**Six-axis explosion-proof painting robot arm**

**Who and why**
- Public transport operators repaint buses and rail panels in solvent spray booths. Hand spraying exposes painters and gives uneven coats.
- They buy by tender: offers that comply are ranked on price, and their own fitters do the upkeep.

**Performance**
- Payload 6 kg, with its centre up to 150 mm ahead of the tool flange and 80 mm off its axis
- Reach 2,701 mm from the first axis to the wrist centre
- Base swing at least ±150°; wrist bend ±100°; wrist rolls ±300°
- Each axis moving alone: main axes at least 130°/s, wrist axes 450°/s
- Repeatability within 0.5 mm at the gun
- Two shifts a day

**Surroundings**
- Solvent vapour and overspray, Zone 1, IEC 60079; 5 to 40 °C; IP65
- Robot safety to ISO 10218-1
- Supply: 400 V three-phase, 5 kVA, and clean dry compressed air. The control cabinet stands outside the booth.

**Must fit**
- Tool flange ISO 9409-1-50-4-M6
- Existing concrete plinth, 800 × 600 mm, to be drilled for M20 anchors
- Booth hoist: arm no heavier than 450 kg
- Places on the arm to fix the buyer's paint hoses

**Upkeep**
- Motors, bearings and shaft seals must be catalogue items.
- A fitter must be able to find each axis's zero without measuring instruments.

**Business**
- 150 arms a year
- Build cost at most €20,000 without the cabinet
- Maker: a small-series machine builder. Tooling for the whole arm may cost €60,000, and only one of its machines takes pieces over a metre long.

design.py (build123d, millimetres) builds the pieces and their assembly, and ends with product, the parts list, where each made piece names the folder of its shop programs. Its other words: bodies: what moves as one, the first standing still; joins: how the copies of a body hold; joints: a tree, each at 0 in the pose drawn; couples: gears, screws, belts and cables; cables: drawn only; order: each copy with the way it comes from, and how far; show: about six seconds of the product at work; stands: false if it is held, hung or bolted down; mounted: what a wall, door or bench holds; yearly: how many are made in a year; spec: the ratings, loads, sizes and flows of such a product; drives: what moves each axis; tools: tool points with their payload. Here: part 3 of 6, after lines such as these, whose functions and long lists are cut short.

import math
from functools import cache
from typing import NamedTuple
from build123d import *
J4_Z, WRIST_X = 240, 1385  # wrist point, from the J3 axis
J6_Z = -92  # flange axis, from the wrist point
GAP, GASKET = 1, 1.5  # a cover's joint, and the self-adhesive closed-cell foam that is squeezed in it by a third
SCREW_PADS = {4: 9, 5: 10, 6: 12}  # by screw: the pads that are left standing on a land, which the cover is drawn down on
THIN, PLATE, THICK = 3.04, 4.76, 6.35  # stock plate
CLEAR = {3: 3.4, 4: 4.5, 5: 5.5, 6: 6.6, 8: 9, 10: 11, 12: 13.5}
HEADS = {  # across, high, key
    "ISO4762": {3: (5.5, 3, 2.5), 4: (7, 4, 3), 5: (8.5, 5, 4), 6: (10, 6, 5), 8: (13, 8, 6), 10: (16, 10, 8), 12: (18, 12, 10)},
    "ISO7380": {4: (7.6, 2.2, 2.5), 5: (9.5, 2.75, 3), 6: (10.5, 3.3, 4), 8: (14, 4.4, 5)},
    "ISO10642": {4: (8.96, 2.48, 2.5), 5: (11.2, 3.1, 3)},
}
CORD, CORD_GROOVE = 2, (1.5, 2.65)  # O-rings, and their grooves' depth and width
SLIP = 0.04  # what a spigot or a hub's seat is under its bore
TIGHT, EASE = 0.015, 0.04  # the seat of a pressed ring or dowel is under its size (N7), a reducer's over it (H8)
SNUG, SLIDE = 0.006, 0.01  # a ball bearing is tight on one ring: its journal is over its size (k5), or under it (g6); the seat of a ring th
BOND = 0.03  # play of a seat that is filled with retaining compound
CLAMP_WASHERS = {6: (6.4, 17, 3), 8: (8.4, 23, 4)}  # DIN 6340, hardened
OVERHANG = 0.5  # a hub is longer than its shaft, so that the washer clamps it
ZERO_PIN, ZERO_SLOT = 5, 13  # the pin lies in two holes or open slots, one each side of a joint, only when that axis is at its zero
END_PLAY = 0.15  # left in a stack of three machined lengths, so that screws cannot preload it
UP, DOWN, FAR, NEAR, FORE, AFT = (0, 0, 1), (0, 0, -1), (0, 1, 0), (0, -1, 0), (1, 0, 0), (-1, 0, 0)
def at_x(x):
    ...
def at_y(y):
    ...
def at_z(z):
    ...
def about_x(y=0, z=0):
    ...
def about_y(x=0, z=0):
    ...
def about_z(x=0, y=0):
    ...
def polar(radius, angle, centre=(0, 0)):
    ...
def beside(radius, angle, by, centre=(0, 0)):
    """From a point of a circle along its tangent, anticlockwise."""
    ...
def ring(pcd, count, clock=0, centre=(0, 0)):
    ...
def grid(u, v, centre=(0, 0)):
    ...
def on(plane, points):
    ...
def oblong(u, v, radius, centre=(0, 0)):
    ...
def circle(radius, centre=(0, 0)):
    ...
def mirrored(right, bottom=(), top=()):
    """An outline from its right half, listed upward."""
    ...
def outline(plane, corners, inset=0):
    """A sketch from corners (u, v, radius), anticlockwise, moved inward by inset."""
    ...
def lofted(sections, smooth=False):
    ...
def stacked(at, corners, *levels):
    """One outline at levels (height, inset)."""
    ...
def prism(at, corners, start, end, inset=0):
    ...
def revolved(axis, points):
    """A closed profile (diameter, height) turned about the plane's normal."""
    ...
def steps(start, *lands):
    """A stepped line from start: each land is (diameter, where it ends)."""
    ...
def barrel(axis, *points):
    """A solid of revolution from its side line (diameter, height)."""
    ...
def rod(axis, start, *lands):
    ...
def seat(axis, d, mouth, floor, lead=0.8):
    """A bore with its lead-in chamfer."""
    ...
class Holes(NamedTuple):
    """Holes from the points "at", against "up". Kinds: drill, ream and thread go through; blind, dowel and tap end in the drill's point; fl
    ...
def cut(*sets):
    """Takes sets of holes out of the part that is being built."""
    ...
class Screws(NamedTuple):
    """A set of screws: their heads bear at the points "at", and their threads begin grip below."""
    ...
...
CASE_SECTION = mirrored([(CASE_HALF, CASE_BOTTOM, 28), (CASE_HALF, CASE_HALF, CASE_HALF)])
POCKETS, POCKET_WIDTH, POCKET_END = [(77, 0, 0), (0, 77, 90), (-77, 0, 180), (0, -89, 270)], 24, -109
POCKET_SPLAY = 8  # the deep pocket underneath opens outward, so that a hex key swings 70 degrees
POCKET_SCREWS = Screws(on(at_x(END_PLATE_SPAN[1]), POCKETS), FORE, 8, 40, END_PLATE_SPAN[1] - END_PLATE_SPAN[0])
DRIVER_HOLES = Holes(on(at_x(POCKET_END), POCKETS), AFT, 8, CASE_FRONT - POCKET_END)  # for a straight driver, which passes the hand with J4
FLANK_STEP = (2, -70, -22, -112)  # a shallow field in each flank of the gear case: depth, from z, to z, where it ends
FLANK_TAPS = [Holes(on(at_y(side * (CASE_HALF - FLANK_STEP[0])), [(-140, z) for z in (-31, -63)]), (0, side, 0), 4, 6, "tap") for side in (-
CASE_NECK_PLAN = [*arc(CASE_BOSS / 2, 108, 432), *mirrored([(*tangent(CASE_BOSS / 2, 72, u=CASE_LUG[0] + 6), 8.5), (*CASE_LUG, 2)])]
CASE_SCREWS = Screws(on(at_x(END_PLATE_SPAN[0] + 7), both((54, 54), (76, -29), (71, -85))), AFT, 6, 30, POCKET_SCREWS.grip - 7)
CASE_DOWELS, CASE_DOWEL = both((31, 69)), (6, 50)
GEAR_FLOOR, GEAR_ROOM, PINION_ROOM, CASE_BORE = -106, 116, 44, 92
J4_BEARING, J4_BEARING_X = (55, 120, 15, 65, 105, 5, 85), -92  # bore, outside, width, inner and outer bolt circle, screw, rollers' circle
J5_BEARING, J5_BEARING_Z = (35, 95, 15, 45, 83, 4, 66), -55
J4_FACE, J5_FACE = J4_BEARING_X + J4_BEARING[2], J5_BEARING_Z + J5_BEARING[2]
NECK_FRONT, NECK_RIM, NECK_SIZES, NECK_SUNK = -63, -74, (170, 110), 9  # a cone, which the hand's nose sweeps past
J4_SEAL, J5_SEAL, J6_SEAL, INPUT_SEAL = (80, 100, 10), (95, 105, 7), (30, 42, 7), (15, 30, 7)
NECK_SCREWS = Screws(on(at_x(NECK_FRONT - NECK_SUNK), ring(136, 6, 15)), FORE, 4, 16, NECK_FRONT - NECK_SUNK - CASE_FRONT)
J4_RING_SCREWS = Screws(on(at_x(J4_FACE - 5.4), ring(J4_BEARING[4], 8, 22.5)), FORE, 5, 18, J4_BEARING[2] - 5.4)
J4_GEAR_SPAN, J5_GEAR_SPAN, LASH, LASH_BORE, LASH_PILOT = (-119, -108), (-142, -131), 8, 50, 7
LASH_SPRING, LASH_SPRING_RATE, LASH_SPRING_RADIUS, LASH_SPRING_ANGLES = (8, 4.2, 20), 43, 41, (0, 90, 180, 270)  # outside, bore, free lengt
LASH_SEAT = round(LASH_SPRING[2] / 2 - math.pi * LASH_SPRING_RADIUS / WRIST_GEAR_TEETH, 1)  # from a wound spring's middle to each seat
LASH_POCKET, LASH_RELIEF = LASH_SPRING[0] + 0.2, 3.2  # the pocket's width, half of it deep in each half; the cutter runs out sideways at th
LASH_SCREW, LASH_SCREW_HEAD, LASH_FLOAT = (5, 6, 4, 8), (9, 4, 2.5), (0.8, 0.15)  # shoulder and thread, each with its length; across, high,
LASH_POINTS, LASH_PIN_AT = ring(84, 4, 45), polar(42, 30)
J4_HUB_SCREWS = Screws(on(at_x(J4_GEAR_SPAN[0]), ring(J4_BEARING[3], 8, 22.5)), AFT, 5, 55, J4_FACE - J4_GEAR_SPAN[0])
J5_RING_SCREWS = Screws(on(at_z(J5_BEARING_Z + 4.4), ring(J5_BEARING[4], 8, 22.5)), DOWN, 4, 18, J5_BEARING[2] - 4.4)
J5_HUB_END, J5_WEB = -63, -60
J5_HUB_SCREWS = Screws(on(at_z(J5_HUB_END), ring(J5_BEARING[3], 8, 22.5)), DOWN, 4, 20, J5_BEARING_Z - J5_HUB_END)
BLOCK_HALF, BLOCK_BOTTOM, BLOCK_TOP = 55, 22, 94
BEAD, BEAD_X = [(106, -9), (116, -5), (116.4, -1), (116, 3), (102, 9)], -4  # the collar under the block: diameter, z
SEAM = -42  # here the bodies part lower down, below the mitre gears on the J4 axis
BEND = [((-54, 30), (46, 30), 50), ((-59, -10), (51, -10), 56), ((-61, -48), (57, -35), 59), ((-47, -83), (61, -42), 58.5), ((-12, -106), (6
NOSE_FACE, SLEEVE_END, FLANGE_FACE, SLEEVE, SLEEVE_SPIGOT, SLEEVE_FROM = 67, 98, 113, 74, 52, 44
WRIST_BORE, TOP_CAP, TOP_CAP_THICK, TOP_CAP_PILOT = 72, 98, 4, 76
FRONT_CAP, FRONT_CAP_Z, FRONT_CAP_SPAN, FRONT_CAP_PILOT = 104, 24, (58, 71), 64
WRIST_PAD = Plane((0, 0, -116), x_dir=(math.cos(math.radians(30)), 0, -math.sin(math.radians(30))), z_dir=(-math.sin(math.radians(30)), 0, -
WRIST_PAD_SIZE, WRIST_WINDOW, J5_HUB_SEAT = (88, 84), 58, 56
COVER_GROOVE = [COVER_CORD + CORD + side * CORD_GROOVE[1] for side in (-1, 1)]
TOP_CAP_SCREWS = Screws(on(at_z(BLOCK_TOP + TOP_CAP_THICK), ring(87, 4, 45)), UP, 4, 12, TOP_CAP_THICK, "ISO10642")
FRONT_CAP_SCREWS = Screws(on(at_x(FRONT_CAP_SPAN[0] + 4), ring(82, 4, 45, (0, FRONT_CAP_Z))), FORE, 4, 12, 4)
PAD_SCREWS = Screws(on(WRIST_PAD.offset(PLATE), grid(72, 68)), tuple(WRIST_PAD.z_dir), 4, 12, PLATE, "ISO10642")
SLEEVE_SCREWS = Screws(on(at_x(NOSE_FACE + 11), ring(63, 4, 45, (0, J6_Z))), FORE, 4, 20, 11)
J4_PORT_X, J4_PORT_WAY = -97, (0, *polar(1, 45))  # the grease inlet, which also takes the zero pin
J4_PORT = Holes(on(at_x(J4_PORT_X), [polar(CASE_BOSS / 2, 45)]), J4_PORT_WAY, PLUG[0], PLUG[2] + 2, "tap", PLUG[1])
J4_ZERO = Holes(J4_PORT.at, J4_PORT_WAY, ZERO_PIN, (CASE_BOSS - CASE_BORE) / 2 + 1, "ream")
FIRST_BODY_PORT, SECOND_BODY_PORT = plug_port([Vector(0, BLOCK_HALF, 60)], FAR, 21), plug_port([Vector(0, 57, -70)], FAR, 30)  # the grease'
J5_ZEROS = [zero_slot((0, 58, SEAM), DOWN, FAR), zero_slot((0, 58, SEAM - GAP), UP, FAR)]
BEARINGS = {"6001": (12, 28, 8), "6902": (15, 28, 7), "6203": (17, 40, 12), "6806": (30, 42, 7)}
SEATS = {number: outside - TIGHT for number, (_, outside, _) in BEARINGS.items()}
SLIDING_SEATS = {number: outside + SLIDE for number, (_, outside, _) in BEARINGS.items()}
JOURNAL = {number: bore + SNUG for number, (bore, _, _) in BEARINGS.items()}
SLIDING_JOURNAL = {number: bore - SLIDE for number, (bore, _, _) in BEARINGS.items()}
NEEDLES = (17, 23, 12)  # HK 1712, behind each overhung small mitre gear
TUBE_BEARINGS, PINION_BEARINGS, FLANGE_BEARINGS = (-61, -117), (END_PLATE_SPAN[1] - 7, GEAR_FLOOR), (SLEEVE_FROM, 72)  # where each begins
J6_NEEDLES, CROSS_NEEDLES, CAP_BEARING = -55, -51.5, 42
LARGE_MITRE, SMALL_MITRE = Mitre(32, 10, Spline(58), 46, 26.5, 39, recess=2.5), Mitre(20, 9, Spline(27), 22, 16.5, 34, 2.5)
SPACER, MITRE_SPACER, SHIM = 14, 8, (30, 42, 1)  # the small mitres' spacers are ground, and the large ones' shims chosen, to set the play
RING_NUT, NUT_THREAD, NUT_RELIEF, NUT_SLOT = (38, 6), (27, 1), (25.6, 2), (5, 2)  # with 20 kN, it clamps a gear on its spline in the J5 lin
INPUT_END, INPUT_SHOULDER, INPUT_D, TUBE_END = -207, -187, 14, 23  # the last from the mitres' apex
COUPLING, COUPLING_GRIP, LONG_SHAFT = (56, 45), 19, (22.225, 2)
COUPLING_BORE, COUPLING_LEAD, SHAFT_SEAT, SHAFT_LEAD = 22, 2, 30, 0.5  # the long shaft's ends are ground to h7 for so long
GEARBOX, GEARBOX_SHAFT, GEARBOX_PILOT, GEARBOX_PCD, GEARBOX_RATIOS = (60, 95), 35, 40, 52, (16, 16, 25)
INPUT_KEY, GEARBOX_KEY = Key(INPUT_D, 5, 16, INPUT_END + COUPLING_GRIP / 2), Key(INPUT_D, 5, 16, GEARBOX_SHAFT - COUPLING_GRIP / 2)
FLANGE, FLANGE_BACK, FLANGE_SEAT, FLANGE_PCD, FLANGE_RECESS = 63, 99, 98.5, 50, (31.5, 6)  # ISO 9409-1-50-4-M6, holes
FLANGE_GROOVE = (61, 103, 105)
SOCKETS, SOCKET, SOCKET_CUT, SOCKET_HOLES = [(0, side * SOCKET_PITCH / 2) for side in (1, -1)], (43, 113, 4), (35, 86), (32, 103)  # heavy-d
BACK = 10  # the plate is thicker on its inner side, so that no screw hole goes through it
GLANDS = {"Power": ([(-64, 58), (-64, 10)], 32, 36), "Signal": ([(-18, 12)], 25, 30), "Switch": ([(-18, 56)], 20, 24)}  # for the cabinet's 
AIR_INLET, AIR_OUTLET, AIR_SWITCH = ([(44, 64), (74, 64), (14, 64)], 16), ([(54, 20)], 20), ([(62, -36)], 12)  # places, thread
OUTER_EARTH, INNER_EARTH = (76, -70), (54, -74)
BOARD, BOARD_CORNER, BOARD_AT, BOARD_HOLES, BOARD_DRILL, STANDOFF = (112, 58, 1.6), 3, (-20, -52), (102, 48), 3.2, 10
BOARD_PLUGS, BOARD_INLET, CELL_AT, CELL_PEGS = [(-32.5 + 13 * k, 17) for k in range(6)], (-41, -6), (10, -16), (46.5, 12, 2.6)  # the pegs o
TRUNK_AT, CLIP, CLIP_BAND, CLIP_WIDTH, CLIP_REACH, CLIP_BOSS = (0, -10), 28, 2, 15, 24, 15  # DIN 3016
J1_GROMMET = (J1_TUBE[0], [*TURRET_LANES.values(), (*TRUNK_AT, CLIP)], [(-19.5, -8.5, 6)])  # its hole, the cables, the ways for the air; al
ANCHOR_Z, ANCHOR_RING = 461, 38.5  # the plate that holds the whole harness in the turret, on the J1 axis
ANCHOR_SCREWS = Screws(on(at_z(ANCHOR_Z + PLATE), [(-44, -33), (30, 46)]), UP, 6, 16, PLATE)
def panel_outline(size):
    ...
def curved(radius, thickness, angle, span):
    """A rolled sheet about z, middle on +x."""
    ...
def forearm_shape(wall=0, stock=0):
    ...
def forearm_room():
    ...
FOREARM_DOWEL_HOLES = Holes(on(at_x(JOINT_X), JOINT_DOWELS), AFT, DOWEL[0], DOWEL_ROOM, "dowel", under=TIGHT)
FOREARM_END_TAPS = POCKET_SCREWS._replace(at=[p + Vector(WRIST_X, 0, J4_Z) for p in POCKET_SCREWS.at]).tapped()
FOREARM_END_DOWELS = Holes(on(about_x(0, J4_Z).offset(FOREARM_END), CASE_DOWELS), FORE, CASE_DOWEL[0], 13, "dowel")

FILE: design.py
WEB_GUIDES = Holes(on(at_x(WEB_SPAN[1]), SHAFTS_IN_ARM), FORE, SHAFT_GUIDE, WEB_SPAN[1] - WEB_SPAN[0])
WEB_LEADS = WEB_GUIDES._replace(d=SHAFT_GUIDE + 4, depth=2.1, kind="sink")
LANCE_REST = Holes(on(at_x(WEB_SPAN[1]), [LANCE_AT]), FORE, LANCE_HOLES[1], WEB_SPAN[1] - WEB_SPAN[0])


def make_forearm():
    with BuildPart() as forearm:
        add(forearm_shape())
        add(forearm_room(), mode=Mode.SUBTRACT)
        cut(JOINT_SCREWS.tapped(), FOREARM_DOWEL_HOLES, FOREARM_END_TAPS, FOREARM_END_DOWELS, LANCE_REST, WEB_GUIDES, WEB_LEADS, *BEAM_HOSE_TAPS)
    return forearm.part


@cache
def wrist_bend():
    """The bend that flows from the first wrist body through the second to the flange."""
    with BuildPart() as bend:
        for outer, inner, half in BEND:
            a, b = Vector(outer[0], 0, outer[1]), Vector(inner[0], 0, inner[1])
            with BuildSketch(Plane((a + b) / 2, x_dir=b - a, z_dir=(b - a).cross(Vector(FAR)))):
                Ellipse((b - a).length / 2, half)
        loft()
    return bend.part


def first_body_shape(stock=0):
    block = oblong(2 * BLOCK_HALF, BLOCK_TOP - BLOCK_BOTTOM - 2, 8, (0, (BLOCK_TOP + BLOCK_BOTTOM - 2) / 2))
    deep = [(u, v - 14 * (v < 50), r) for u, v, r in block]
    with BuildPart() as body:
        add(wrist_bend())
        split(bisect_by=at_z(SEAM - stock))
        add(lofted([(at_y(-BLOCK_HALF), block, 0.2), (at_y(-BLOCK_HALF + 12), deep, 0), (at_y(0), deep, -1), (at_y(BLOCK_HALF - 12), deep, 0), (at_y(BLOCK_HALF), block, 0.2)]))
        add([barrel(about_z(BEAD_X), *BEAD), rod(about_z(), BLOCK_TOP - 6, (TOP_CAP, BLOCK_TOP + stock))])
        add(rod(about_x(0, FRONT_CAP_Z), 20, (FRONT_CAP, FRONT_CAP_SPAN[0] + stock)))
        add(rod(about_x(), J4_FACE - PILOT - stock, (J4_SEAL[0] + 2 * stock if stock else J4_BEARING[0] - SLIP, J4_FACE), (J4_SEAL[0] + 2 * stock, NECK_FRONT + 1), (J4_SEAL[0], -30)))
    return body.part


def first_body_room():
    with BuildPart() as room:
        add(rod(about_z(), SEAM - 8, (WRIST_BORE, BLOCK_TOP + 8)))
        add(barrel(about_x(), (36, J4_FACE - 11), (36, -48), (47, -48), (52, -42), (WRIST_BORE - 1, -35), (WRIST_BORE - 1, 0)))
        add(rod(about_x(0, FRONT_CAP_Z), 0, (FRONT_CAP_PILOT - 4, FRONT_CAP_SPAN[0] + 8)))
    return room.part


def make_first_wrist_body():
    with BuildPart() as body:
        add(first_body_shape())
        add(first_body_room(), mode=Mode.SUBTRACT)
        add(seat(about_x(), SLIDING_SEATS["6806"], J4_FACE - 3, TUBE_BEARINGS[0] + BEARINGS["6806"][2] + END_PLAY), mode=Mode.SUBTRACT)
        add(rod(about_x(), TUBE_BEARINGS[0], (39, -47)), mode=Mode.SUBTRACT)
        add(revolved(about_x(), [(J4_SEAL[0] - 4, J4_FACE - 1), (J4_SEAL[0] + 2, J4_FACE - 1), (J4_SEAL[0] + 2, J4_FACE + 2)]), mode=Mode.SUBTRACT)  # lead-in for the seal
        add(seat(about_z(), J5_BEARING[1], SEAM, J5_FACE, 0.5), mode=Mode.SUBTRACT)
        add(seat(about_z(), TOP_CAP_PILOT, BLOCK_TOP, BLOCK_TOP - 8), mode=Mode.SUBTRACT)
        add(seat(about_x(0, FRONT_CAP_Z), FRONT_CAP_PILOT, FRONT_CAP_SPAN[0], FRONT_CAP_SPAN[0] - 8), mode=Mode.SUBTRACT)
        cut(*(screws.tapped() for screws in (J4_HUB_SCREWS, J5_RING_SCREWS, TOP_CAP_SCREWS, FRONT_CAP_SCREWS)), FIRST_BODY_PORT)
        add(J5_ZEROS[0].solid(), mode=Mode.SUBTRACT)
    return body.part


def second_body_shape(stock=0):
    with BuildPart() as body:
        add(wrist_bend())
        add(stacked(WRIST_PAD.offset, oblong(*WRIST_PAD_SIZE, 5), (-24, -1), (3, 0)))
        split(bisect_by=at_z(SEAM - GAP + stock), keep=Keep.BOTTOM)
        split(bisect_by=at_x(NOSE_FACE + stock), keep=Keep.BOTTOM)
        split(bisect_by=WRIST_PAD.offset(stock), keep=Keep.BOTTOM)
    return body.part


def second_body_room():
    with BuildPart() as room:
        add(rod(about_z(), -145, (WRIST_WINDOW, J5_WEB - 2), (J5_BEARING[0] - 5, J5_BEARING_Z + 3), (J5_BEARING[1], SEAM + 8)))
        add(rod(about_x(0, J6_Z), 0, (SLEEVE_SPIGOT - 5, NOSE_FACE + 8)))
    return room.part


J5_WEB_HOLES = Holes(J5_HUB_SCREWS.lifted(-J5_HUB_SCREWS.grip), UP, CLEAR[J5_HUB_SCREWS.d], J5_BEARING_Z - J5_WEB)


def make_second_wrist_body():
    with BuildPart() as body:
        add(second_body_shape())
        add(second_body_room(), mode=Mode.SUBTRACT)
        add(seat(about_z(), J5_SEAL[1], SEAM - GAP, SEAM - GAP - J5_SEAL[2], 0.5), mode=Mode.SUBTRACT)
        add(revolved(about_z(), [(0, SEAM), (J5_BEARING[1] + 4, SEAM), (J5_BEARING[1] + 4, J5_BEARING_Z - 1.5), (58, J5_BEARING_Z - 1.5), (58, J5_BEARING_Z), (0, J5_BEARING_Z)]), mode=Mode.SUBTRACT)
        add(rod(about_z(), J5_WEB - 3, (J5_HUB_SEAT, J5_WEB), (J5_BEARING[0], J5_BEARING_Z + 1)), mode=Mode.SUBTRACT)
        add(seat(about_x(0, J6_Z), SLEEVE_SPIGOT, NOSE_FACE, SLEEVE_FROM - 2), mode=Mode.SUBTRACT)
        add([revolved(WRIST_PAD, steps(-CORD_GROOVE[0], (COVER_GROOVE[1], 1)) + steps(1, (COVER_GROOVE[0], -CORD_GROOVE[0]))), J5_ZEROS[1].solid()], mode=Mode.SUBTRACT)
        cut(J5_WEB_HOLES, SLEEVE_SCREWS.tapped(), PAD_SCREWS.tapped(), SECOND_BODY_PORT)
    return body.part


# ================================================================ panels and gaskets, each flat on z = 0 but for the curved front ones
def sheet(thickness, edge, windows=(), holes=(), inset=0):
    with BuildPart() as plate:
        with BuildSketch():
            add(outline(Plane.XY, edge, inset))
            for corners, smaller in windows:
                add(outline(Plane.XY, corners, smaller), mode=Mode.SUBTRACT)
        extrude(amount=thickness)
        cut(*holes)
    return plate.part


def gasket(face, screws, edge, window, inset=0, rim=0):
    return sheet(GASKET, edge, [(window, rim)], [screws.seen_from(face).clear(screws.grip + GAP + 1)._replace(d=SCREW_PADS[screws.d] + 1)], inset)


def panel_holes(face, screws):
    """The screw holes of a panel that lies on its gasket."""
    local = screws.seen_from(face.offset(GAP))
    return [local.clear(), *([local.sunk()] if screws.head == "ISO10642" else [])]


def opening(size):
    return oblong(size[0] - 2 * PANEL_RIM, size[1] - 2 * PANEL_RIM, 20)


FLOOR_FACE = Plane((0, 0, FLOOR_LAND), x_dir=FORE, z_dir=DOWN)
TURRET_FACE, SHOULDER_FACE, ELBOW_COVER_FACE = at_z(TURRET_TOP), about_y(*J2).offset(BRACKET_FAR), at_y(HEAD_NEAR)
CAP_FACE, HATCH_FACE = about_y().offset(BARREL_FAR), at_y(-HATCH_SEAT)
BOX_FACE = Plane((BOX_REAR, 0, 0), x_dir=NEAR, z_dir=AFT)
CAP, CAP_EAR = 208, (116, 34, 14)  # the ear that it is prised off by: how far out, its angle, its width
CONNECTOR_FACE = REAR_SEAT.offset(GAP)
SOCKET_PLACES = [SOCKET_PLANE.location * Plane((*centre, 0), x_dir=FAR, z_dir=DOWN).location for centre in SOCKETS]
SOCKET_SCREWS = Screws(on(at_z(-SOCKET[2]), [p for centre in SOCKETS for p in grid(*SOCKET_HOLES[::-1], centre)]), DOWN, 4, 10, SOCKET[2])
EARTH_SCREWS = [Screws(on(at_z(THICK + WASHER[2]), [OUTER_EARTH]), UP, 6, 10, WASHER[2]), Screws(on(at_z(-BACK - WASHER[2]), [INNER_EARTH]), DOWN, 6, 10, WASHER[2])]
STANDOFF_TAPS = Holes(on(at_z(-BACK), grid(*BOARD_HOLES, BOARD_AT)), DOWN, 3, 7, "tap")
BOARD_PLACE = Plane((*BOARD_AT, -BACK - STANDOFF), x_dir=AFT, z_dir=DOWN).location
BOARD_SCREWS = Screws([point + Vector(DOWN) * (STANDOFF + BOARD[2]) for point in STANDOFF_TAPS.at], DOWN, 3, 6, BOARD[2])
AIR_PORTS = [Holes(on(at_z(THICK), places), UP, d, THICK + BACK, "thread", 1.5) for places, d in (AIR_INLET, AIR_OUTLET, AIR_SWITCH)]
GLAND_PORTS = {name: Holes(on(at_z(THICK), places), UP, d, THICK + BACK, "thread", 1.5) for name, (places, d, _) in GLANDS.items()}
CONNECTOR_PAD, SOCKET_WINDOWS = oblong(*(size - 2 * PANEL_RIM - 4 for size in REAR_PANEL), 18), [oblong(*SOCKET_CUT[::-1], 5, centre) for centre in SOCKETS]


def make_bottom_plate():
    pads = [oblong(front - rear + 20, 120, 15, ((front + rear) / 2 + way * 7, side * (FOOT_IN + 57))) for side in (-1, 1) for rear, front, way in ((FOOT_REAR, NOTCH[0], -1), (NOTCH[1], FOOT_FRONT, 1))]
    return sheet(PLATE, BASE_PLAN, [(pad, 0) for pad in pads], panel_holes(FLOOR_FACE, FLOOR_SCREWS), 3)


def make_bottom_gasket():
    return gasket(FLOOR_FACE, FLOOR_SCREWS, FLOOR_OPENING, FLOOR_OPENING, 2 - FLOOR_RIM)


def make_side_panel():
    with BuildPart() as panel:
        add(sheet(PLATE, panel_outline(SIDE_PANEL), holes=panel_holes(SIDE_SEATS[0], SIDE_SCREWS[0])))
        add(prism(at_z, SIDE_RECESS, PLATE - SIDE_RECESS_DEPTH, PLATE), mode=Mode.SUBTRACT)
    return panel.part


def make_side_gasket():
    return gasket(SIDE_SEATS[0], SIDE_SCREWS[0], panel_outline(SIDE_PANEL), opening(SIDE_PANEL), 1)


def make_connector_plate():
    with BuildPart() as plate:
        add([prism(at_z, panel_outline(REAR_PANEL), 0, THICK), prism(at_z, CONNECTOR_PAD, -BACK, 0)])
        cut(*panel_holes(REAR_SEAT, REAR_SCREWS), *(screws.tapped() for screws in EARTH_SCREWS), STANDOFF_TAPS, *AIR_PORTS, *GLAND_PORTS.values())
    return plate.part


def angle_bracket(top, width, tail):
    """An angle that hangs from its foot, so high over the middle of what it holds."""
    side = [(-tail, 0, 0), (top, 0, HANGER_BEND + PLATE), (top, HANGER_FOOT, 0), (top - PLATE, HANGER_FOOT, 0), (top - PLATE, PLATE, HANGER_BEND), (-tail, PLATE, 0)]
    return prism(at_y, side, -width / 2, width / 2)


def make_harness_bracket():
    with BuildPart() as bracket:
        add(angle_bracket(DECK_UNDER - HANGER_AT[2], *HANGER))
        cut(Holes([Vector(0, 0, PLATE)], UP, J1_GROMMET[0], PLATE), HANGER_SCREWS.seen_from(HANGER_PLANE).clear())
    return bracket.part


def make_socket_bracket():
    with BuildPart() as bracket:
        add(angle_bracket(CUP_BOTTOM - SOCKET_BRACKET_AT[2], *SOCKET_BRACKET))
        add([prism(at_z, window, 0, PLATE) for window in SOCKET_WINDOWS], mode=Mode.SUBTRACT)
        cut(SOCKET_SCREWS.tapped(through=PLATE), SOCKET_BRACKET_SCREWS.seen_from(SOCKET_PLANE).clear())
    return bracket.part


def make_harness_anchor():
    with BuildPart() as plate:
        with BuildSketch():
            Circle(ANCHOR_RING)
            for point in ANCHOR_SCREWS.at:
                SlotCenterPoint((point.X / 2, point.Y / 2), (point.X, point.Y), CLIP_BOSS + 2)
            Circle(J1_GROMMET[0] / 2, mode=Mode.SUBTRACT)
        extrude(amount=PLATE)
        cut(ANCHOR_SCREWS.seen_from(at_z(ANCHOR_Z)).clear())
    return plate.part


def clamp_ring(unit, bore, outside, thickness):
    holes = Holes(on(at_z(thickness), ring(*unit.output_bolts[:3])), UP, CLEAR[unit.output_bolts[3]], thickness)
    return sheet(thickness, circle(outside / 2), [(circle(bore / 2), 0)], [holes])


def make_j2_clamp_ring():
    return clamp_ring(J2_REDUCER, *J2_RING)


def make_j3_clamp_ring():
    return clamp_ring(J3_REDUCER, *J3_RING)


def make_connector_gasket():
    return gasket(REAR_SEAT, REAR_SCREWS, panel_outline(REAR_PANEL), opening(REAR_PANEL), 1)


FRONT_WINDOW_ANGLE, FRONT_WINDOW_SPAN, FRONT_NOTCH = 34, (FRONT_SPAN[0] + FRONT_RIM, FRONT_SPAN[1] - FRONT_RIM), (5.5, 21)  # each corner's notch: degrees, height


def make_front_panel():
    with BuildPart() as panel:
        add(curved(FRONT_RADIUS, PLATE, FRONT_ANGLE, FRONT_SPAN))
        cut(*(screws.clear() for screws in front_screws(Plane.XY)))
    return panel.part


def make_front_gasket():
    """A frame that passes inside the four bosses."""
    low, high = FRONT_SPAN
    with BuildPart() as foam:
        add([curved(FRONT_FLOOR, FRONT_FOAM, FRONT_ANGLE - FRONT_NOTCH[0], FRONT_SPAN), curved(FRONT_FLOOR, FRONT_FOAM, FRONT_ANGLE, (low + FRONT_NOTCH[1], high - FRONT_NOTCH[1]))])
        add(curved(FRONT_FLOOR - 1, FRONT_FOAM + 2, FRONT_WINDOW_ANGLE, FRONT_WINDOW_SPAN), mode=Mode.SUBTRACT)
    return foam.part


def make_lid_gasket():
    return gasket(TURRET_FACE, LID_SCREWS, lid_plan(), lid_plan(), 1.5, LAND)


def make_shoulder_gasket():
    return gasket(SHOULDER_FACE, SHOULDER_SCREWS, circle(RING - 1.5), circle(RING - LAND))


def make_elbow_gasket():
    return gasket(ELBOW_COVER_FACE, ELBOW_SCREWS, ELBOW_PLAN, ELBOW_PLAN, 1, 20)


def make_elbow_cap():
    reach, angle, width = CAP_EAR
    with BuildPart() as cap:
        add(sheet(PLATE, circle(CAP / 2), holes=panel_holes(CAP_FACE, CAP_SCREWS)))
        add(prism(at_z, [(*beside(u, angle, v), r) for u, v, r in oblong(20, width, 3, (reach - 10, 0))], 0, PLATE))
    return cap.part


def make_cap_gasket():
    return gasket(CAP_FACE, CAP_SCREWS, circle(CAP / 2 - 1), circle(BARREL_OPENING / 2))


def make_rear_gasket():
    return gasket(BOX_FACE, REAR_COVER_SCREWS, BOX_SECTION, BOX_OPENING, 1.5)


def make_hatch():
    return sheet(THIN, HATCH, holes=panel_holes(HATCH_FACE, HATCH_SCREWS[0]))


def make_hatch_gasket():
    return gasket(HATCH_FACE, HATCH_SCREWS[0], HATCH, HATCH, 1, HATCH_RIM)


WRIST_COVER_HOLES = [PAD_SCREWS.seen_from(WRIST_PAD).clear(), PAD_SCREWS.seen_from(WRIST_PAD).sunk()]


def make_wrist_cover():
    return sheet(PLATE, oblong(*WRIST_PAD_SIZE, 5), holes=WRIST_COVER_HOLES)


def make_battery_board():
    return sheet(BOARD[2], oblong(*BOARD[:2], BOARD_CORNER), holes=[Holes(on(at_z(BOARD[2]), points), UP, d, BOARD[2]) for points, d in ((grid(*BOARD_HOLES), BOARD_DRILL), (grid(*CELL_PEGS[:2], CELL_AT)[1::2], CELL_PEGS[2]))])


# ================================================================ milled pieces
GEARBOX_SCREWS = Screws(on(at_x(MOTOR_PLATE_SPAN[1]), [p for centre in SHAFTS_IN_ARM for p in ring(GEARBOX_PCD, 4, 45, centre)]), FORE, 5, 20, PLATE_SCREWS.grip, "ISO7380")
GEARBOX_SEATS = Holes(on(at_x(MOTOR_PLATE_SPAN[1]), SHAFTS_IN_ARM), FORE, GEARBOX_PILOT, PLATE_SCREWS.grip)
PLATE_DOWEL_HOLE = Holes(on(at_x(MOTOR_PLATE_SPAN[1]), PLATE_DOWELS[:1]), FORE, DOWEL[0], PLATE_SCREWS.grip, "ream")
PLATE_DOWEL_SLOT = Slot(about_x(*PLATE_DOWELS[1]).offset(MOTOR_PLATE_SPAN[0] - 0.5), *DOWEL_SLOT, PLATE_SCREWS.grip + 0.5)  # it points at the hole
NOZZLE_PORT = Holes(on(at_x(MOTOR_PLATE_SPAN[1]), [(-52, 268)]), FORE, AIR_INLET[1], PLATE_SCREWS.grip, "thread", 1.5)  # purge air blows over the wrist motors
END_PLATE_DOWEL_HOLES = Holes(on(at_x(END_PLATE_SPAN[1]), CASE_DOWELS), FORE, CASE_DOWEL[0], POCKET_SCREWS.grip, "ream", under=TIGHT)
CASE_DOWEL_HOLES = Holes(on(at_x(END_PLATE_SPAN[1]), CASE_DOWELS), AFT, CASE_DOWEL[0], 13, "dowel")
INPUT_BORE, SEAL_FLOOR = 25, END_PLATE_SPAN[0] + INPUT_SEAL[2] + 0.5


def make_motor_plate():
    with BuildPart() as plate:
        add(prism(at_x, MOTOR_PLATE, *MOTOR_PLATE_SPAN))
        add(PLATE_DOWEL_SLOT.solid(), mode=Mode.SUBTRACT)
        cut(GEARBOX_SEATS, GEARBOX_SCREWS.clear(), PLATE_SCREWS.clear(), PLATE_DOWEL_HOLE, NOZZLE_PORT)
    return plate.part


INPUT_SEATS = [SLIDING_SEATS["6902"], SLIDING_SEATS["6902"], SEATS["6902"]]  # a pinion shaft brings its bearings with it; the J6 shaft slides into its own


def make_end_plate():
    rear, front = END_PLATE_SPAN
    with BuildPart() as plate:
        add(prism(at_x, CASE_SECTION, rear, front))
        for centre, bearing in zip(SHAFTS, INPUT_SEATS):
            add(rod(about_x(*centre), rear, (INPUT_BORE, front)), mode=Mode.SUBTRACT)
            add(seat(about_x(*centre), INPUT_SEAL[1], rear, SEAL_FLOOR), mode=Mode.SUBTRACT)
            add(seat(about_x(*centre), bearing, front, PINION_BEARINGS[0], 0.5), mode=Mode.SUBTRACT)
        cut(POCKET_SCREWS.clear(), CASE_SCREWS.clear(), CASE_SCREWS.sunk(7), END_PLATE_DOWEL_HOLES)
    return plate.part

def pocket(y, z, angle):
    half = POCKET_WIDTH / 2
    side = [(-half, half, 8.5), (0, half, 8.5), (40, half + POCKET_SPLAY, 0)] if z < 0 else [(-half, half, 8.5), (40, half, 0)]
    return [(*polar(b, angle + 90, polar(a, angle, (y, z))), r) for a, b, r in [(a, -b, r) for a, b, r in side] + side[::-1]]


def flank_step(side):
    depth, low, high, _ = FLANK_STEP
    return oblong(40, high - low, 8.5, (side * (CASE_HALF - depth + 20), (low + high) / 2))


def make_gear_case():
    rear, (_, bearing, width) = END_PLATE_SPAN[1], BEARINGS["6001"]
    with BuildPart() as case:
        add(prism(at_x, CASE_SECTION, rear, CASE_NECK))
        add(prism(at_x, CASE_NECK_PLAN, CASE_NECK, CASE_FRONT))
        add(rod(about_x(), rear, (GEAR_ROOM, GEAR_FLOOR), (CASE_BORE, CASE_FRONT)), mode=Mode.SUBTRACT)
        add(seat(about_x(), J4_BEARING[1], CASE_FRONT, J4_BEARING_X), mode=Mode.SUBTRACT)
        for centre in SHAFTS[:2]:
            add(rod(about_x(*centre), rear, (PINION_ROOM, GEAR_FLOOR), (SLIDING_SEATS["6001"], GEAR_FLOOR + width + END_PLAY), (bearing - 4, GEAR_FLOOR + width + 2)), mode=Mode.SUBTRACT)
        for place in POCKETS:
            add(prism(at_x, pocket(*place), rear, POCKET_END), mode=Mode.SUBTRACT)
        for side in (-1, 1):
            add(prism(at_x, flank_step(side), rear, FLANK_STEP[3]), mode=Mode.SUBTRACT)
        cut(CASE_SCREWS.tapped(), CASE_DOWEL_HOLES, J4_RING_SCREWS.tapped(), NECK_SCREWS.tapped(), DRIVER_HOLES, J4_PORT, J4_ZERO, *FLANK_TAPS)
    return case.part


# ================================================================ turned pieces, each about z
def tooth_gap(teeth, module, backlash):
    """The gap on +x between two involute teeth, 20 degrees."""
    pitch, pressure = module * teeth / 2, math.radians(20)
    base, root, tip = pitch * math.cos(pressure), pitch - 1.25 * module, pitch + 1.15 * module

    def flank(radius, side):
        roll = math.acos(min(base / radius, 1))
        half = (math.pi * module / 2 + backlash) / (2 * pitch) + math.tan(roll) - roll - math.tan(pressure) + pressure
        return polar(radius, side * math.degrees(half))

    start = max(base, root)
    with BuildSketch() as gap:
        with BuildLine():
            for side in (-1, 1):
                if start > root:
                    Line(flank(root, side), flank(start, side))
                for low, high in ((start, pitch), (pitch, tip)):
                    ThreePointArc(flank(low, side), flank((low + high) / 2, side), flank(high, side))
            for radius in (root, tip):
                Line(flank(radius, -1), flank(radius, 1))
        make_face()
    return gap.sketch


def hob(teeth, start, end, module=MODULE, backlash=BACKLASH):
    """Cuts teeth into the part that is being built, one of them on +x."""
    with BuildSketch(at_z(start)) as gaps:
        with PolarLocations(0, teeth, 180 / teeth):
            add(tooth_gap(teeth, module, backlash))
    extrude(gaps.sketch, end - start, dir=UP, mode=Mode.SUBTRACT)


def tip(teeth):
    return MODULE * (teeth + 2)


def motor_pinion_blank(motor, teeth, span):
    return Turned(steps(motor.shoulder, (motor.shaft + 14, span[0]), (tip(teeth), span[1])), steps(motor.shoulder, (motor.shaft, span[1])))


def pinion_span(gear):
    return gear[0] - LASH - 1, gear[1] + 1


def input_pinion_blank(gear):
    (bore, _, width), (small, _, narrow), (start, end) = BEARINGS["6902"], BEARINGS["6001"], pinion_span(gear)
    teeth = [(bore + 3, start), (tip(WRIST_PINION_TEETH), end)]
    return Turned(steps(INPUT_END, (INPUT_D, INPUT_SHOULDER), (JOURNAL["6902"], PINION_BEARINGS[0] + width), *teeth, (small + 3, PINION_BEARINGS[1]), (JOURNAL["6001"], PINION_BEARINGS[1] + narrow)))


PINION_WASHER = (9, 28, 3)
J1_PINION_SPAN, J3_PINION_SPAN = (27, J1_MOTOR.shaft_length + OVERHANG), (22, J3_MOTOR.shaft_length + OVERHANG)
J1_PINION = motor_pinion_blank(J1_MOTOR, J1_PINION_TEETH, J1_PINION_SPAN)
J3_PINION = motor_pinion_blank(J3_MOTOR, J3_PINION_TEETH, J3_PINION_SPAN)
J4_PINION, J5_PINION = input_pinion_blank(J4_GEAR_SPAN), input_pinion_blank(J5_GEAR_SPAN)
J4_GEAR_HUB, J4_GEAR_REAR, J5_GEAR_REAR = 76, J4_GEAR_SPAN[0] - LASH_PILOT, J5_GEAR_SPAN[0] - LASH_PILOT
J4_GEAR = Turned(steps(J4_GEAR_REAR, (LASH_BORE - SLIP, J4_GEAR_SPAN[0]), (tip(WRIST_GEAR_TEETH), J4_GEAR_SPAN[1]), (J4_GEAR_HUB, J4_BEARING_X), (J4_BEARING[0] - SLIP, J4_BEARING_X + PILOT)),
                 steps(J4_GEAR_REAR, (39, TUBE_BEARINGS[1]), (SLIDING_SEATS["6806"], J4_BEARING_X + PILOT)))
J5_GEAR = Turned(steps(J5_GEAR_REAR, (LASH_BORE - SLIP, J5_GEAR_SPAN[0]), (tip(WRIST_GEAR_TEETH), J5_GEAR_SPAN[1])), steps(J5_GEAR_REAR, (LARGE_MITRE.spline.minor, J5_GEAR_SPAN[1])))
LASH_GEAR = Turned(steps(0, (tip(WRIST_GEAR_TEETH), LASH)), steps(0, (LASH_BORE, LASH)))
TUBE, TUBE_LAND, TUBE_BORE, TUBE_COLLAR, TUBE_REAR = round(LARGE_MITRE.spline.size), LARGE_MITRE.spline.land, 19, 34, J5_GEAR_REAR - RING_NUT[1]
RACE, NEEDLE_SEAT, NEEDLE_MOUTH = NEEDLES[0] - SLIDE, NEEDLES[1] - TIGHT, NEEDLES[1] + 0.4  # the needles run on the hardened shaft
HUB_SPLINE = (-LARGE_MITRE.back - 1, -LARGE_MITRE.seat - OVERHANG)
TUBE_SPLINES = [(J5_GEAR_REAR + OVERHANG, J5_GEAR_SPAN[1] + 1), HUB_SPLINE]
GEAR_THREAD, MITRE_THREAD = (TUBE_REAR, TUBE_SPLINES[0][0] - NUT_RELIEF[1]), (-TUBE_END, HUB_SPLINE[1] + NUT_RELIEF[1])  # from the shaft's end to the relief
MITRE_GROOVES = [LARGE_MITRE.spline.relief(HUB_SPLINE[0], -1), (NUT_RELIEF[0], HUB_SPLINE[1], MITRE_THREAD[1])]
MITRE_END = [(TUBE_LAND, HUB_SPLINE[1]), (NUT_THREAD[0], -TUBE_END)]
J5_TUBE = Turned(steps(TUBE_REAR, (NUT_THREAD[0], TUBE_SPLINES[0][0]), (TUBE_LAND, TUBE_BEARINGS[1] - 1), (JOURNAL["6806"], TUBE_BEARINGS[1] + BEARINGS["6806"][2]), (TUBE_COLLAR, TUBE_BEARINGS[0]),
                       (JOURNAL["6806"], TUBE_BEARINGS[0] + BEARINGS["6806"][2] + 1), *MITRE_END),
                 steps(TUBE_REAR, (TUBE_BORE, J6_NEEDLES), (NEEDLE_SEAT, J6_NEEDLES + NEEDLES[2]), (NEEDLE_MOUTH, -TUBE_END)),
                 [(NUT_RELIEF[0], GEAR_THREAD[1], TUBE_SPLINES[0][0]), LARGE_MITRE.spline.relief(TUBE_SPLINES[0][1], 1), *MITRE_GROOVES], 0.3)
RING_NUT_BLANK = Turned(steps(0, RING_NUT), steps(0, (NUT_THREAD[0], RING_NUT[1])), chamfer=0.3)
NUT_SLOTS = [Slot(Plane((0, 0, RING_NUT[1] - NUT_SLOT[1]), x_dir=way, z_dir=UP), RING_NUT[0] + 2 * NUT_SLOT[0], *NUT_SLOT) for way in (FORE, FAR)]
TUBE_SPACER = Turned(steps(0, (TUBE_COLLAR, SPACER)), steps(0, (TUBE + 0.1, SPACER)), chamfer=0.3)
HUB_BORE, HUB_MOUTH, CROSS_COLLAR = 17.5, 24, (19.5, 0.5, 4)  # the cross shaft stands on the hub by its collar until the top cap's bearing holds it: diameter, gap in service, width
J5_HUB = Turned(steps(J5_HUB_END, (J5_HUB_SEAT - 2, J5_WEB), (J5_BEARING[0] - SLIP, J5_BEARING_Z + 5), *MITRE_END),
                steps(J5_HUB_END, (HUB_MOUTH, CROSS_NEEDLES), (NEEDLE_SEAT, CROSS_NEEDLES + NEEDLES[2]), (HUB_BORE, -TUBE_END)), MITRE_GROOVES)
# A small mitre gear is clamped against its spacer by a screw in the shaft's end. From its apex: that end, the spline's end, and the shoulder
SMALL_LAND, SHAFT_END, SPLINE_END, MITRE_SHOULDER = SMALL_MITRE.spline.land, SMALL_MITRE.front + OVERHANG, SMALL_MITRE.back - 2, SMALL_MITRE.back + MITRE_SPACER
MITRE_SPACER_BLANK = Turned(steps(0, (SMALL_MITRE.hub, MITRE_SPACER - 2), (NEEDLES[0], MITRE_SPACER)), steps(0, (SMALL_MITRE.spline.size, MITRE_SPACER)), chamfer=0.2)
J6_SHAFT = Turned(steps(INPUT_END, (INPUT_D, INPUT_SHOULDER), (SLIDING_JOURNAL["6902"], END_PLATE_SPAN[1]), (RACE, -MITRE_SHOULDER), (SMALL_LAND, -SHAFT_END)), (),
                  [clip_groove(15, PINION_BEARINGS[0], -1), SMALL_MITRE.spline.relief(-SPLINE_END, -1)], 0.3)
CROSS_TOP = CAP_BEARING + BEARINGS["6001"][2]
CROSS_SPLINES = [(J6_Z + SHAFT_END, J6_Z + SPLINE_END), (SMALL_MITRE.front - OVERHANG, CAP_BEARING - OVERHANG)]
COLLAR_FROM = CROSS_COLLAR[1] - TUBE_END
CROSS_SHAFT = Turned(steps(J6_Z + SHAFT_END, (SMALL_LAND, J6_Z + MITRE_SHOULDER), (RACE, COLLAR_FROM), (CROSS_COLLAR[0], COLLAR_FROM + CROSS_COLLAR[2]), (NEEDLES[0], SMALL_MITRE.front - MITRE_SPACER),
                           (SMALL_LAND, CAP_BEARING - OVERHANG), (JOURNAL["6001"], CROSS_TOP - OVERHANG)), (),
                     [SMALL_MITRE.spline.relief(CROSS_SPLINES[0][1], 1), SMALL_MITRE.spline.relief(CROSS_SPLINES[1][0], -1)], 0.3)
FLANGE_HUB, FLANGE_STUB = FLANGE_BEARINGS[1] + BEARINGS["6203"][2], BEARINGS["6203"][0]  # the flange's screw clamps its hub, both inner rings and their spacer against the shaft's collar
FLANGE_SHAFT = Turned(steps(SHAFT_END, (SMALL_LAND, MITRE_SHOULDER), (SMALL_MITRE.hub, FLANGE_BEARINGS[0]), (SLIDING_JOURNAL["6203"], FLANGE_SEAT - OVERHANG)), (), [SMALL_MITRE.spline.relief(SPLINE_END, 1)], 0.3)
BEARING_GAP = FLANGE_BEARINGS[1] - FLANGE_BEARINGS[0] - BEARINGS["6203"][2]
BEARING_SPACER = Turned(steps(0, (SMALL_MITRE.hub, BEARING_GAP)), steps(0, (FLANGE_STUB + 0.1, BEARING_GAP)), chamfer=0.3)  # ground to take up the bearings' play
TOOL_FLANGE = Turned(steps(FLANGE_HUB, (24, FLANGE_HUB + 1), (J6_SEAL[0], FLANGE_BACK), (FLANGE, FLANGE_FACE)), steps(FLANGE_HUB, (FLANGE_STUB, FLANGE_SEAT), (CLAMP_WASHERS[8][1] + 0.5, FLANGE_FACE - FLANGE_RECESS[1]), (FLANGE_RECESS[0], FLANGE_FACE)), [FLANGE_GROOVE])
SLEEVE_CORD, TOP_CAP_CORD, FRONT_CAP_CORD = NOSE_FACE - 6, BLOCK_TOP - 3.5, FRONT_CAP_SPAN[0] - 3.5
FLANGE_SLEEVE = Turned(steps(SLEEVE_FROM, (SLEEVE_SPIGOT - SLIP, NOSE_FACE), (SLEEVE, SLEEVE_END)),
                       steps(SLEEVE_FROM, (SEATS["6203"], FLANGE_BEARINGS[1] - BEARING_GAP), (35, FLANGE_BEARINGS[1]), (SEATS["6203"], SLEEVE_END - J6_SEAL[2] - 0.5), (J6_SEAL[1], SLEEVE_END)), [cord_groove(SLEEVE_SPIGOT, SLEEVE_CORD)], 0.8)
NECK_RING = Turned([*steps(CASE_FRONT, (NECK_SIZES[0], NECK_RIM)), (NECK_SIZES[1], NECK_FRONT)],
                   steps(CASE_FRONT, (J4_BEARING[1] + SLIP, J4_FACE + 0.5), (CASE_BORE, NECK_FRONT - J4_SEAL[2] - 0.5), (J4_SEAL[1], NECK_FRONT)), chamfer=0.8)
CAP_SEAT, CAP_ROOM = BEARINGS["6001"][1] + BOND, CAP_BEARING + 28
TOP_CAP_BLANK = Turned(steps(CAP_BEARING, (38, BLOCK_TOP - 7), (TOP_CAP_PILOT - SLIP, BLOCK_TOP), (TOP_CAP, BLOCK_TOP + TOP_CAP_THICK)),
                       [*steps(CAP_BEARING, (CAP_SEAT, CROSS_TOP), (24, CAP_ROOM)), (0, CAP_ROOM), (0, BLOCK_TOP + TOP_CAP_THICK)], [cord_groove(TOP_CAP_PILOT, TOP_CAP_CORD)], 0.8)
FRONT_CAP_BLANK = Turned([*steps(FRONT_CAP_SPAN[0] - 7, (FRONT_CAP_PILOT - SLIP, FRONT_CAP_SPAN[0]), (FRONT_CAP, FRONT_CAP_SPAN[0] + 5)), (66, FRONT_CAP_SPAN[1])],
                         [*steps(FRONT_CAP_SPAN[0] - 7, (50, FRONT_CAP_SPAN[0] + 6)), (0, FRONT_CAP_SPAN[0] + 6), (0, FRONT_CAP_SPAN[1])], [cord_groove(FRONT_CAP_PILOT, FRONT_CAP_CORD)], 0.8)
POST_STUD, POST_FLATS = 28, (30, POST_TOP - TURRET_TOP - 40, POST_TOP - TURRET_TOP - 20)
LIFTING_POST = Turned(steps(-POST_STUD, (POST_HOLES.d, 0), (POST, POST_TOP - TURRET_TOP)), (), [(POST_HOLES.d - 3.6, -6, 0)], 1.5)
EYE_HOLE = Holes([Vector(0, 0, POST_TOP - TURRET_TOP)], UP, 16, 30, "tap")
STOP_CUP = Turned(steps(CUP_BOTTOM, (CUP, DECK_UNDER - CUP_FLANGE[1]), (CUP_FLANGE[0], DECK_UNDER), (CUP - CUP_PLAY, DECK_UNDER + CUP_SPIGOT)),
                  steps(CUP_BOTTOM, (KNOCK_OUT, STOP_MOUTH - STOP_SEAT), (STOP_PIN - STOP_GRIP, STOP_MOUTH), (CUP_ROOM, DECK_UNDER + CUP_SPIGOT)), chamfer=0.8)
CUP_HOLES = [screws.seen_from(about_z(*STOP_AT)) for screws in (CUP_SCREWS, SOCKET_BRACKET_SCREWS)]
STOP_FLATS = (STOP_BLADE, BASE_TOP + 4, STOP_TOP)
STOP_PIN_BLANK = Turned(steps(STOP_MOUTH - STOP_SEAT, (STOP_PIN, STOP_FLATS[1]), (STOP_HEAD, STOP_TOP)), chamfer=1)


def cable_tube_blank(sizes, length):
    outside, bore, flange, thickness = sizes
    return Turned(steps(-thickness, (flange - 2 * SLIP, 0), (outside, length)), steps(-thickness, (bore, length)), [cord_groove(flange, -thickness / 2)], 1)


J1_TUBE_LENGTH, J3_TUBE_LENGTH = J1_MOTOR_FACE + 2 - DECK, J3_OUTPUT - J3_MOTOR_FACE + 2
J1_CABLE_TUBE, J3_CABLE_TUBE = cable_tube_blank(J1_TUBE, J1_TUBE_LENGTH), cable_tube_blank(J3_TUBE, J3_TUBE_LENGTH)


def end_screw(face, way, d=6, length=16):
    """The screw in a shaft's end whose washer bears on a hub's face at z."""
    washer = CLAMP_WASHERS[d][2]
    return Screws([Vector(0, 0, face + way * washer)], (0, 0, way), d, length, washer + OVERHANG, "ISO7380")


J6_SCREW, FLANGE_MITRE_SCREW, CROSS_SCREWS = end_screw(-SMALL_MITRE.front, 1), end_screw(SMALL_MITRE.front, -1), [end_screw(J6_Z + SMALL_MITRE.front, -1), end_screw(CROSS_TOP, 1)]
FLANGE_KEY, FLANGE_SCREW = Key(FLANGE_STUB, 5, 12, FLANGE_HUB + 7), end_screw(FLANGE_SEAT, 1, 8, 20)
J6_ZEROS = [zero_seat((FLANGE / 2, 0, SLEEVE_END), UP), zero_seat((FLANGE / 2, 0, FLANGE_FACE), UP)._replace(depth=FLANGE_FACE - FLANGE_BACK + 1)]
TOOL_TAPS = Holes(on(at_z(FLANGE_FACE), ring(FLANGE_PCD, 4, 45)), UP, 6, 9, "tap")
TOOL_DOWEL = Holes(on(at_z(FLANGE_FACE), [polar(FLANGE_PCD / 2, 90)]), UP, 6, 7, "dowel")
J4_AXIS, J6_AXIS, FRONT_CAP_AXIS = about_x(), about_x(0, J6_Z), about_x(0, FRONT_CAP_Z)


def motor_pinion(blank, motor, teeth, span):
    with BuildPart() as pinion:
        add(blank.solid())
        hob(teeth, *span)
        add(keyway(motor.shaft, 6, motor.shoulder, span[1]), mode=Mode.SUBTRACT)
    return pinion.part


def make_j1_pinion():
    return motor_pinion(J1_PINION, J1_MOTOR, J1_PINION_TEETH, J1_PINION_SPAN)


def make_j3_pinion():
    return motor_pinion(J3_PINION, J3_MOTOR, J3_PINION_TEETH, J3_PINION_SPAN)


def input_pinion(blank, gear):
    with BuildPart() as shaft:
        add(blank.solid())
        hob(WRIST_PINION_TEETH, *pinion_span(gear))
        add(INPUT_KEY.seat.solid(), mode=Mode.SUBTRACT)
    return shaft.part


def make_j4_pinion_shaft():
    return input_pinion(J4_PINION, J4_GEAR_SPAN)


def make_j5_pinion_shaft():
    return input_pinion(J5_PINION, J5_GEAR_SPAN)


J4_GEAR_HOLES = Holes(on(at_z(J4_GEAR_SPAN[0]), ring(J4_BEARING[3], 8, 22.5)), DOWN, CLEAR[J4_HUB_SCREWS.d], J4_BEARING_X - J4_GEAR_SPAN[0])
J4_GEAR_ZERO = Holes(on(at_z(J4_PORT_X), [polar(J4_GEAR_HUB / 2, 45)]), (*polar(1, 45), 0), ZERO_PIN, ZERO_PIN, "dowel")
LASH_HEAD_SEAT = LASH - LASH_SCREW[1] + LASH_FLOAT[1]
LASH_HOLES = [Holes(on(Plane.XY, LASH_POINTS), DOWN, LASH_SCREW[0] + LASH_FLOAT[0], LASH), Holes(on(Plane.XY, LASH_POINTS), DOWN, LASH_SCREW_HEAD[0] + 1, LASH_HEAD_SEAT, "flat"),
              Holes(on(Plane.XY, [LASH_PIN_AT]), DOWN, ZERO_PIN, LASH, "ream"), Holes(on(Plane.XY, ring(J4_BEARING[3], 8, 22.5)), DOWN, HEADS["ISO4762"][J4_HUB_SCREWS.d][0] + 1, LASH)]  # the last pass the J4 hub screws' heads
J5_HUB_HOLES = [J5_HUB_SCREWS.clear(J5_WEB - J5_HUB_END)]
SLEEVE_HOLES = [SLEEVE_SCREWS.seen_from(J6_AXIS).sunk(SLEEVE_END - NOSE_FACE - SLEEVE_SCREWS.grip), SLEEVE_SCREWS.seen_from(J6_AXIS).clear()]
NECK_HOLES = [NECK_SCREWS.seen_from(J4_AXIS).sunk(NECK_SUNK), NECK_SCREWS.seen_from(J4_AXIS).clear()]
NECK_DRIVER_HOLES = Holes(on(at_z(CASE_FRONT), POCKETS[:3]), DOWN, DRIVER_HOLES.d, NECK_FRONT - CASE_FRONT)
TOP_CAP_HOLES = [TOP_CAP_SCREWS.clear(), TOP_CAP_SCREWS.sunk()]
FRONT_CAP_HOLES = [FRONT_CAP_SCREWS.seen_from(FRONT_CAP_AXIS).sunk(9), FRONT_CAP_SCREWS.seen_from(FRONT_CAP_AXIS).clear()]


def finished(blank, holes=(), spline=None, spans=()):
    with BuildPart() as piece:
        add(blank.solid())
        cut(*holes)
        for span in spans:
            hob(spline.teeth, *span, SPLINE_MODULE, SPLINE_PLAY)
    return piece.part


def lash_taps(span):
    """In a spur gear: the shoulder screws' threads, and the hole for the pin."""
    return [Holes(on(at_z(span[0]), points), DOWN, d, span[1] - span[0], kind) for points, d, kind in ((LASH_POINTS, LASH_SCREW[2], "thread"), ([LASH_PIN_AT], ZERO_PIN, "ream"))]


def spring_pocket(angle, way):
    """Its flat seat looks anticlockwise (1) or clockwise, and it is long enough for the slack spring."""
    half, run_out = LASH_POCKET / 2, LASH_RELIEF / 2
    right = [(half + run_out, 0, run_out), (half + run_out, LASH_RELIEF, run_out), (half, LASH_RELIEF, 0), (half, LASH_SPRING[2] + half, half)]
    return [(*beside(LASH_SPRING_RADIUS + u, angle, way * (v - LASH_SEAT)), r) for u, v, r in mirrored(right)][::way]


def spring_pockets(face, way):
    """In the face at z of a gear (1) or of its second half."""
    return [prism(at_z, spring_pocket(angle, way), face, face + way * LASH_POCKET / 2) for angle in LASH_SPRING_ANGLES]


def make_j4_gear():
    with BuildPart() as gear:
        add(finished(J4_GEAR, [J4_GEAR_HOLES, J4_GEAR_ZERO, *lash_taps(J4_GEAR_SPAN)]))
        add(spring_pockets(J4_GEAR_SPAN[0], 1), mode=Mode.SUBTRACT)
        hob(WRIST_GEAR_TEETH, *J4_GEAR_SPAN)
    return gear.part


def make_j5_gear():
    with BuildPart() as gear:
        add(finished(J5_GEAR, lash_taps(J5_GEAR_SPAN)))
        add(spring_pockets(J5_GEAR_SPAN[0], 1), mode=Mode.SUBTRACT)
        hob(WRIST_GEAR_TEETH, *J5_GEAR_SPAN)
        add(LARGE_MITRE.spline.hole(J5_GEAR_REAR, J5_GEAR_SPAN[1]), mode=Mode.SUBTRACT)
    return gear.part


def make_lash_gear():
    with BuildPart() as gear:
        add(finished(LASH_GEAR, LASH_HOLES))
        add(spring_pockets(LASH, -1), mode=Mode.SUBTRACT)
        hob(WRIST_GEAR_TEETH, 0, LASH)
    return gear.part


def make_j5_tube():
    return finished(J5_TUBE, (), LARGE_MITRE.spline, TUBE_SPLINES)


def make_ring_nut():
    with BuildPart() as nut:
        add(RING_NUT_BLANK.solid())
        add([slot.solid() for slot in NUT_SLOTS], mode=Mode.SUBTRACT)
    return nut.part


def make_tube_spacer():
    return finished(TUBE_SPACER)


def make_mitre_spacer():
    return finished(MITRE_SPACER_BLANK)


def make_bearing_spacer():
    return finished(BEARING_SPACER)


def make_j5_hub():
    return finished(J5_HUB, J5_HUB_HOLES, LARGE_MITRE.spline, [HUB_SPLINE])


def make_j6_shaft():
    with BuildPart() as shaft:
        add(finished(J6_SHAFT, [J6_SCREW.tapped()], SMALL_MITRE.spline, [(-SPLINE_END, -SHAFT_END)]))
        add(INPUT_KEY.seat.solid(), mode=Mode.SUBTRACT)
    return shaft.part


def make_cross_shaft():
    return finished(CROSS_SHAFT, [screws.tapped() for screws in CROSS_SCREWS], SMALL_MITRE.spline, CROSS_SPLINES)


def make_flange_shaft():
    with BuildPart() as shaft:
        add(finished(FLANGE_SHAFT, [FLANGE_SCREW.tapped(), FLANGE_MITRE_SCREW.tapped()], SMALL_MITRE.spline, [(SHAFT_END, SPLINE_END)]))
        add(FLANGE_KEY.seat.solid(), mode=Mode.SUBTRACT)
    return shaft.part


def make_tool_flange():
    with BuildPart() as flange:
        add(finished(TOOL_FLANGE, [TOOL_TAPS, TOOL_DOWEL, J6_ZEROS[1]]))
        add(keyway(FLANGE_STUB, FLANGE_KEY.width, FLANGE_HUB, FLANGE_FACE), mode=Mode.SUBTRACT)
    return flange.part


def make_flange_sleeve():
    return finished(FLANGE_SLEEVE, [*SLEEVE_HOLES, J6_ZEROS[0]])


def make_neck_ring():
    return finished(NECK_RING, [*NECK_HOLES, NECK_DRIVER_HOLES])


def make_top_cap():
    return finished(TOP_CAP_BLANK, TOP_CAP_HOLES)


def make_front_cap():
    return finished(FRONT_CAP_BLANK, FRONT_CAP_HOLES)


def with_flats(piece, d, across, low, high):
    with BuildPart() as bar:
        add(piece)
        add([prism(at_z, oblong(d, d + 2, 0, (side * (across + d) / 2, 0)), low, high) for side in (-1, 1)], mode=Mode.SUBTRACT)
    return bar.part


def make_lifting_post():
    return with_flats(finished(LIFTING_POST, [EYE_HOLE]), POST, *POST_FLATS)


def make_stop_pin():
    return with_flats(finished(STOP_PIN_BLANK), STOP_PIN, *STOP_FLATS)


def make_stop_cup():
    return finished(STOP_CUP, [CUP_HOLES[0].clear(), CUP_HOLES[1].tapped()])


def make_j1_cable_tube():
    return finished(J1_CABLE_TUBE)


def make_j3_cable_tube():
    return finished(J3_CABLE_TUBE)


COUPLING_REAR, COUPLING_FRONT = MOTOR_PLATE_SPAN[0] + GEARBOX_SHAFT + COUPLING[1] - COUPLING_GRIP, WRIST_X + INPUT_END + COUPLING_GRIP - COUPLING[1]  # their faces toward the long shaft
LONG_SHAFT_LENGTH = COUPLING_FRONT - COUPLING_REAR + 2 * COUPLING_GRIP
SHAFT_ENDS = COUPLING_BORE - SLIDE
LONG_SHAFT_BLANK = Turned(steps(0, (SHAFT_ENDS, SHAFT_SEAT), (LONG_SHAFT[0], LONG_SHAFT_LENGTH - SHAFT_SEAT), (SHAFT_ENDS, LONG_SHAFT_LENGTH)), steps(0, (LONG_SHAFT[0] - 2 * LONG_SHAFT[1], LONG_SHAFT_LENGTH)), chamfer=0)


def make_long_shaft():
    with BuildPart() as shaft:
        add(LONG_SHAFT_BLANK.solid())
        chamfer(shaft.edges().filter_by(GeomType.CIRCLE).filter_by(lambda edge: edge.radius > LONG_SHAFT[0] / 2 - 1).sort_by(Axis.Z)[::5], SHAFT_LEAD)
    return shaft.part


def make_purge_lance():
    return make_washer(LANCE[0] - 2 * LANCE[1], LANCE[0], LANCE_SPAN[1] - LANCE_SPAN[0])


RUN = 0.1  # play between the fixed and the moving part of a unit
STACK = (0.6, 0.75)  # where a motor's brake and its encoder begin, in lengths


def motor_section(motor):
    """A motor's square frame, its corners relieved for the screws."""
    half, step = motor.side / 2, motor.pcd / math.sqrt(8) - HEADS["ISO4762"][motor.screw][0] / 2 - 1
    corner = [(half, step, 2), (step, step, motor.screw / 2 + 1), (step, half, 2)]
    return [(*polar(v, angle + 90, polar(u, angle)), r) for angle in (0, 90, 180, 270) for u, v, r in corner]
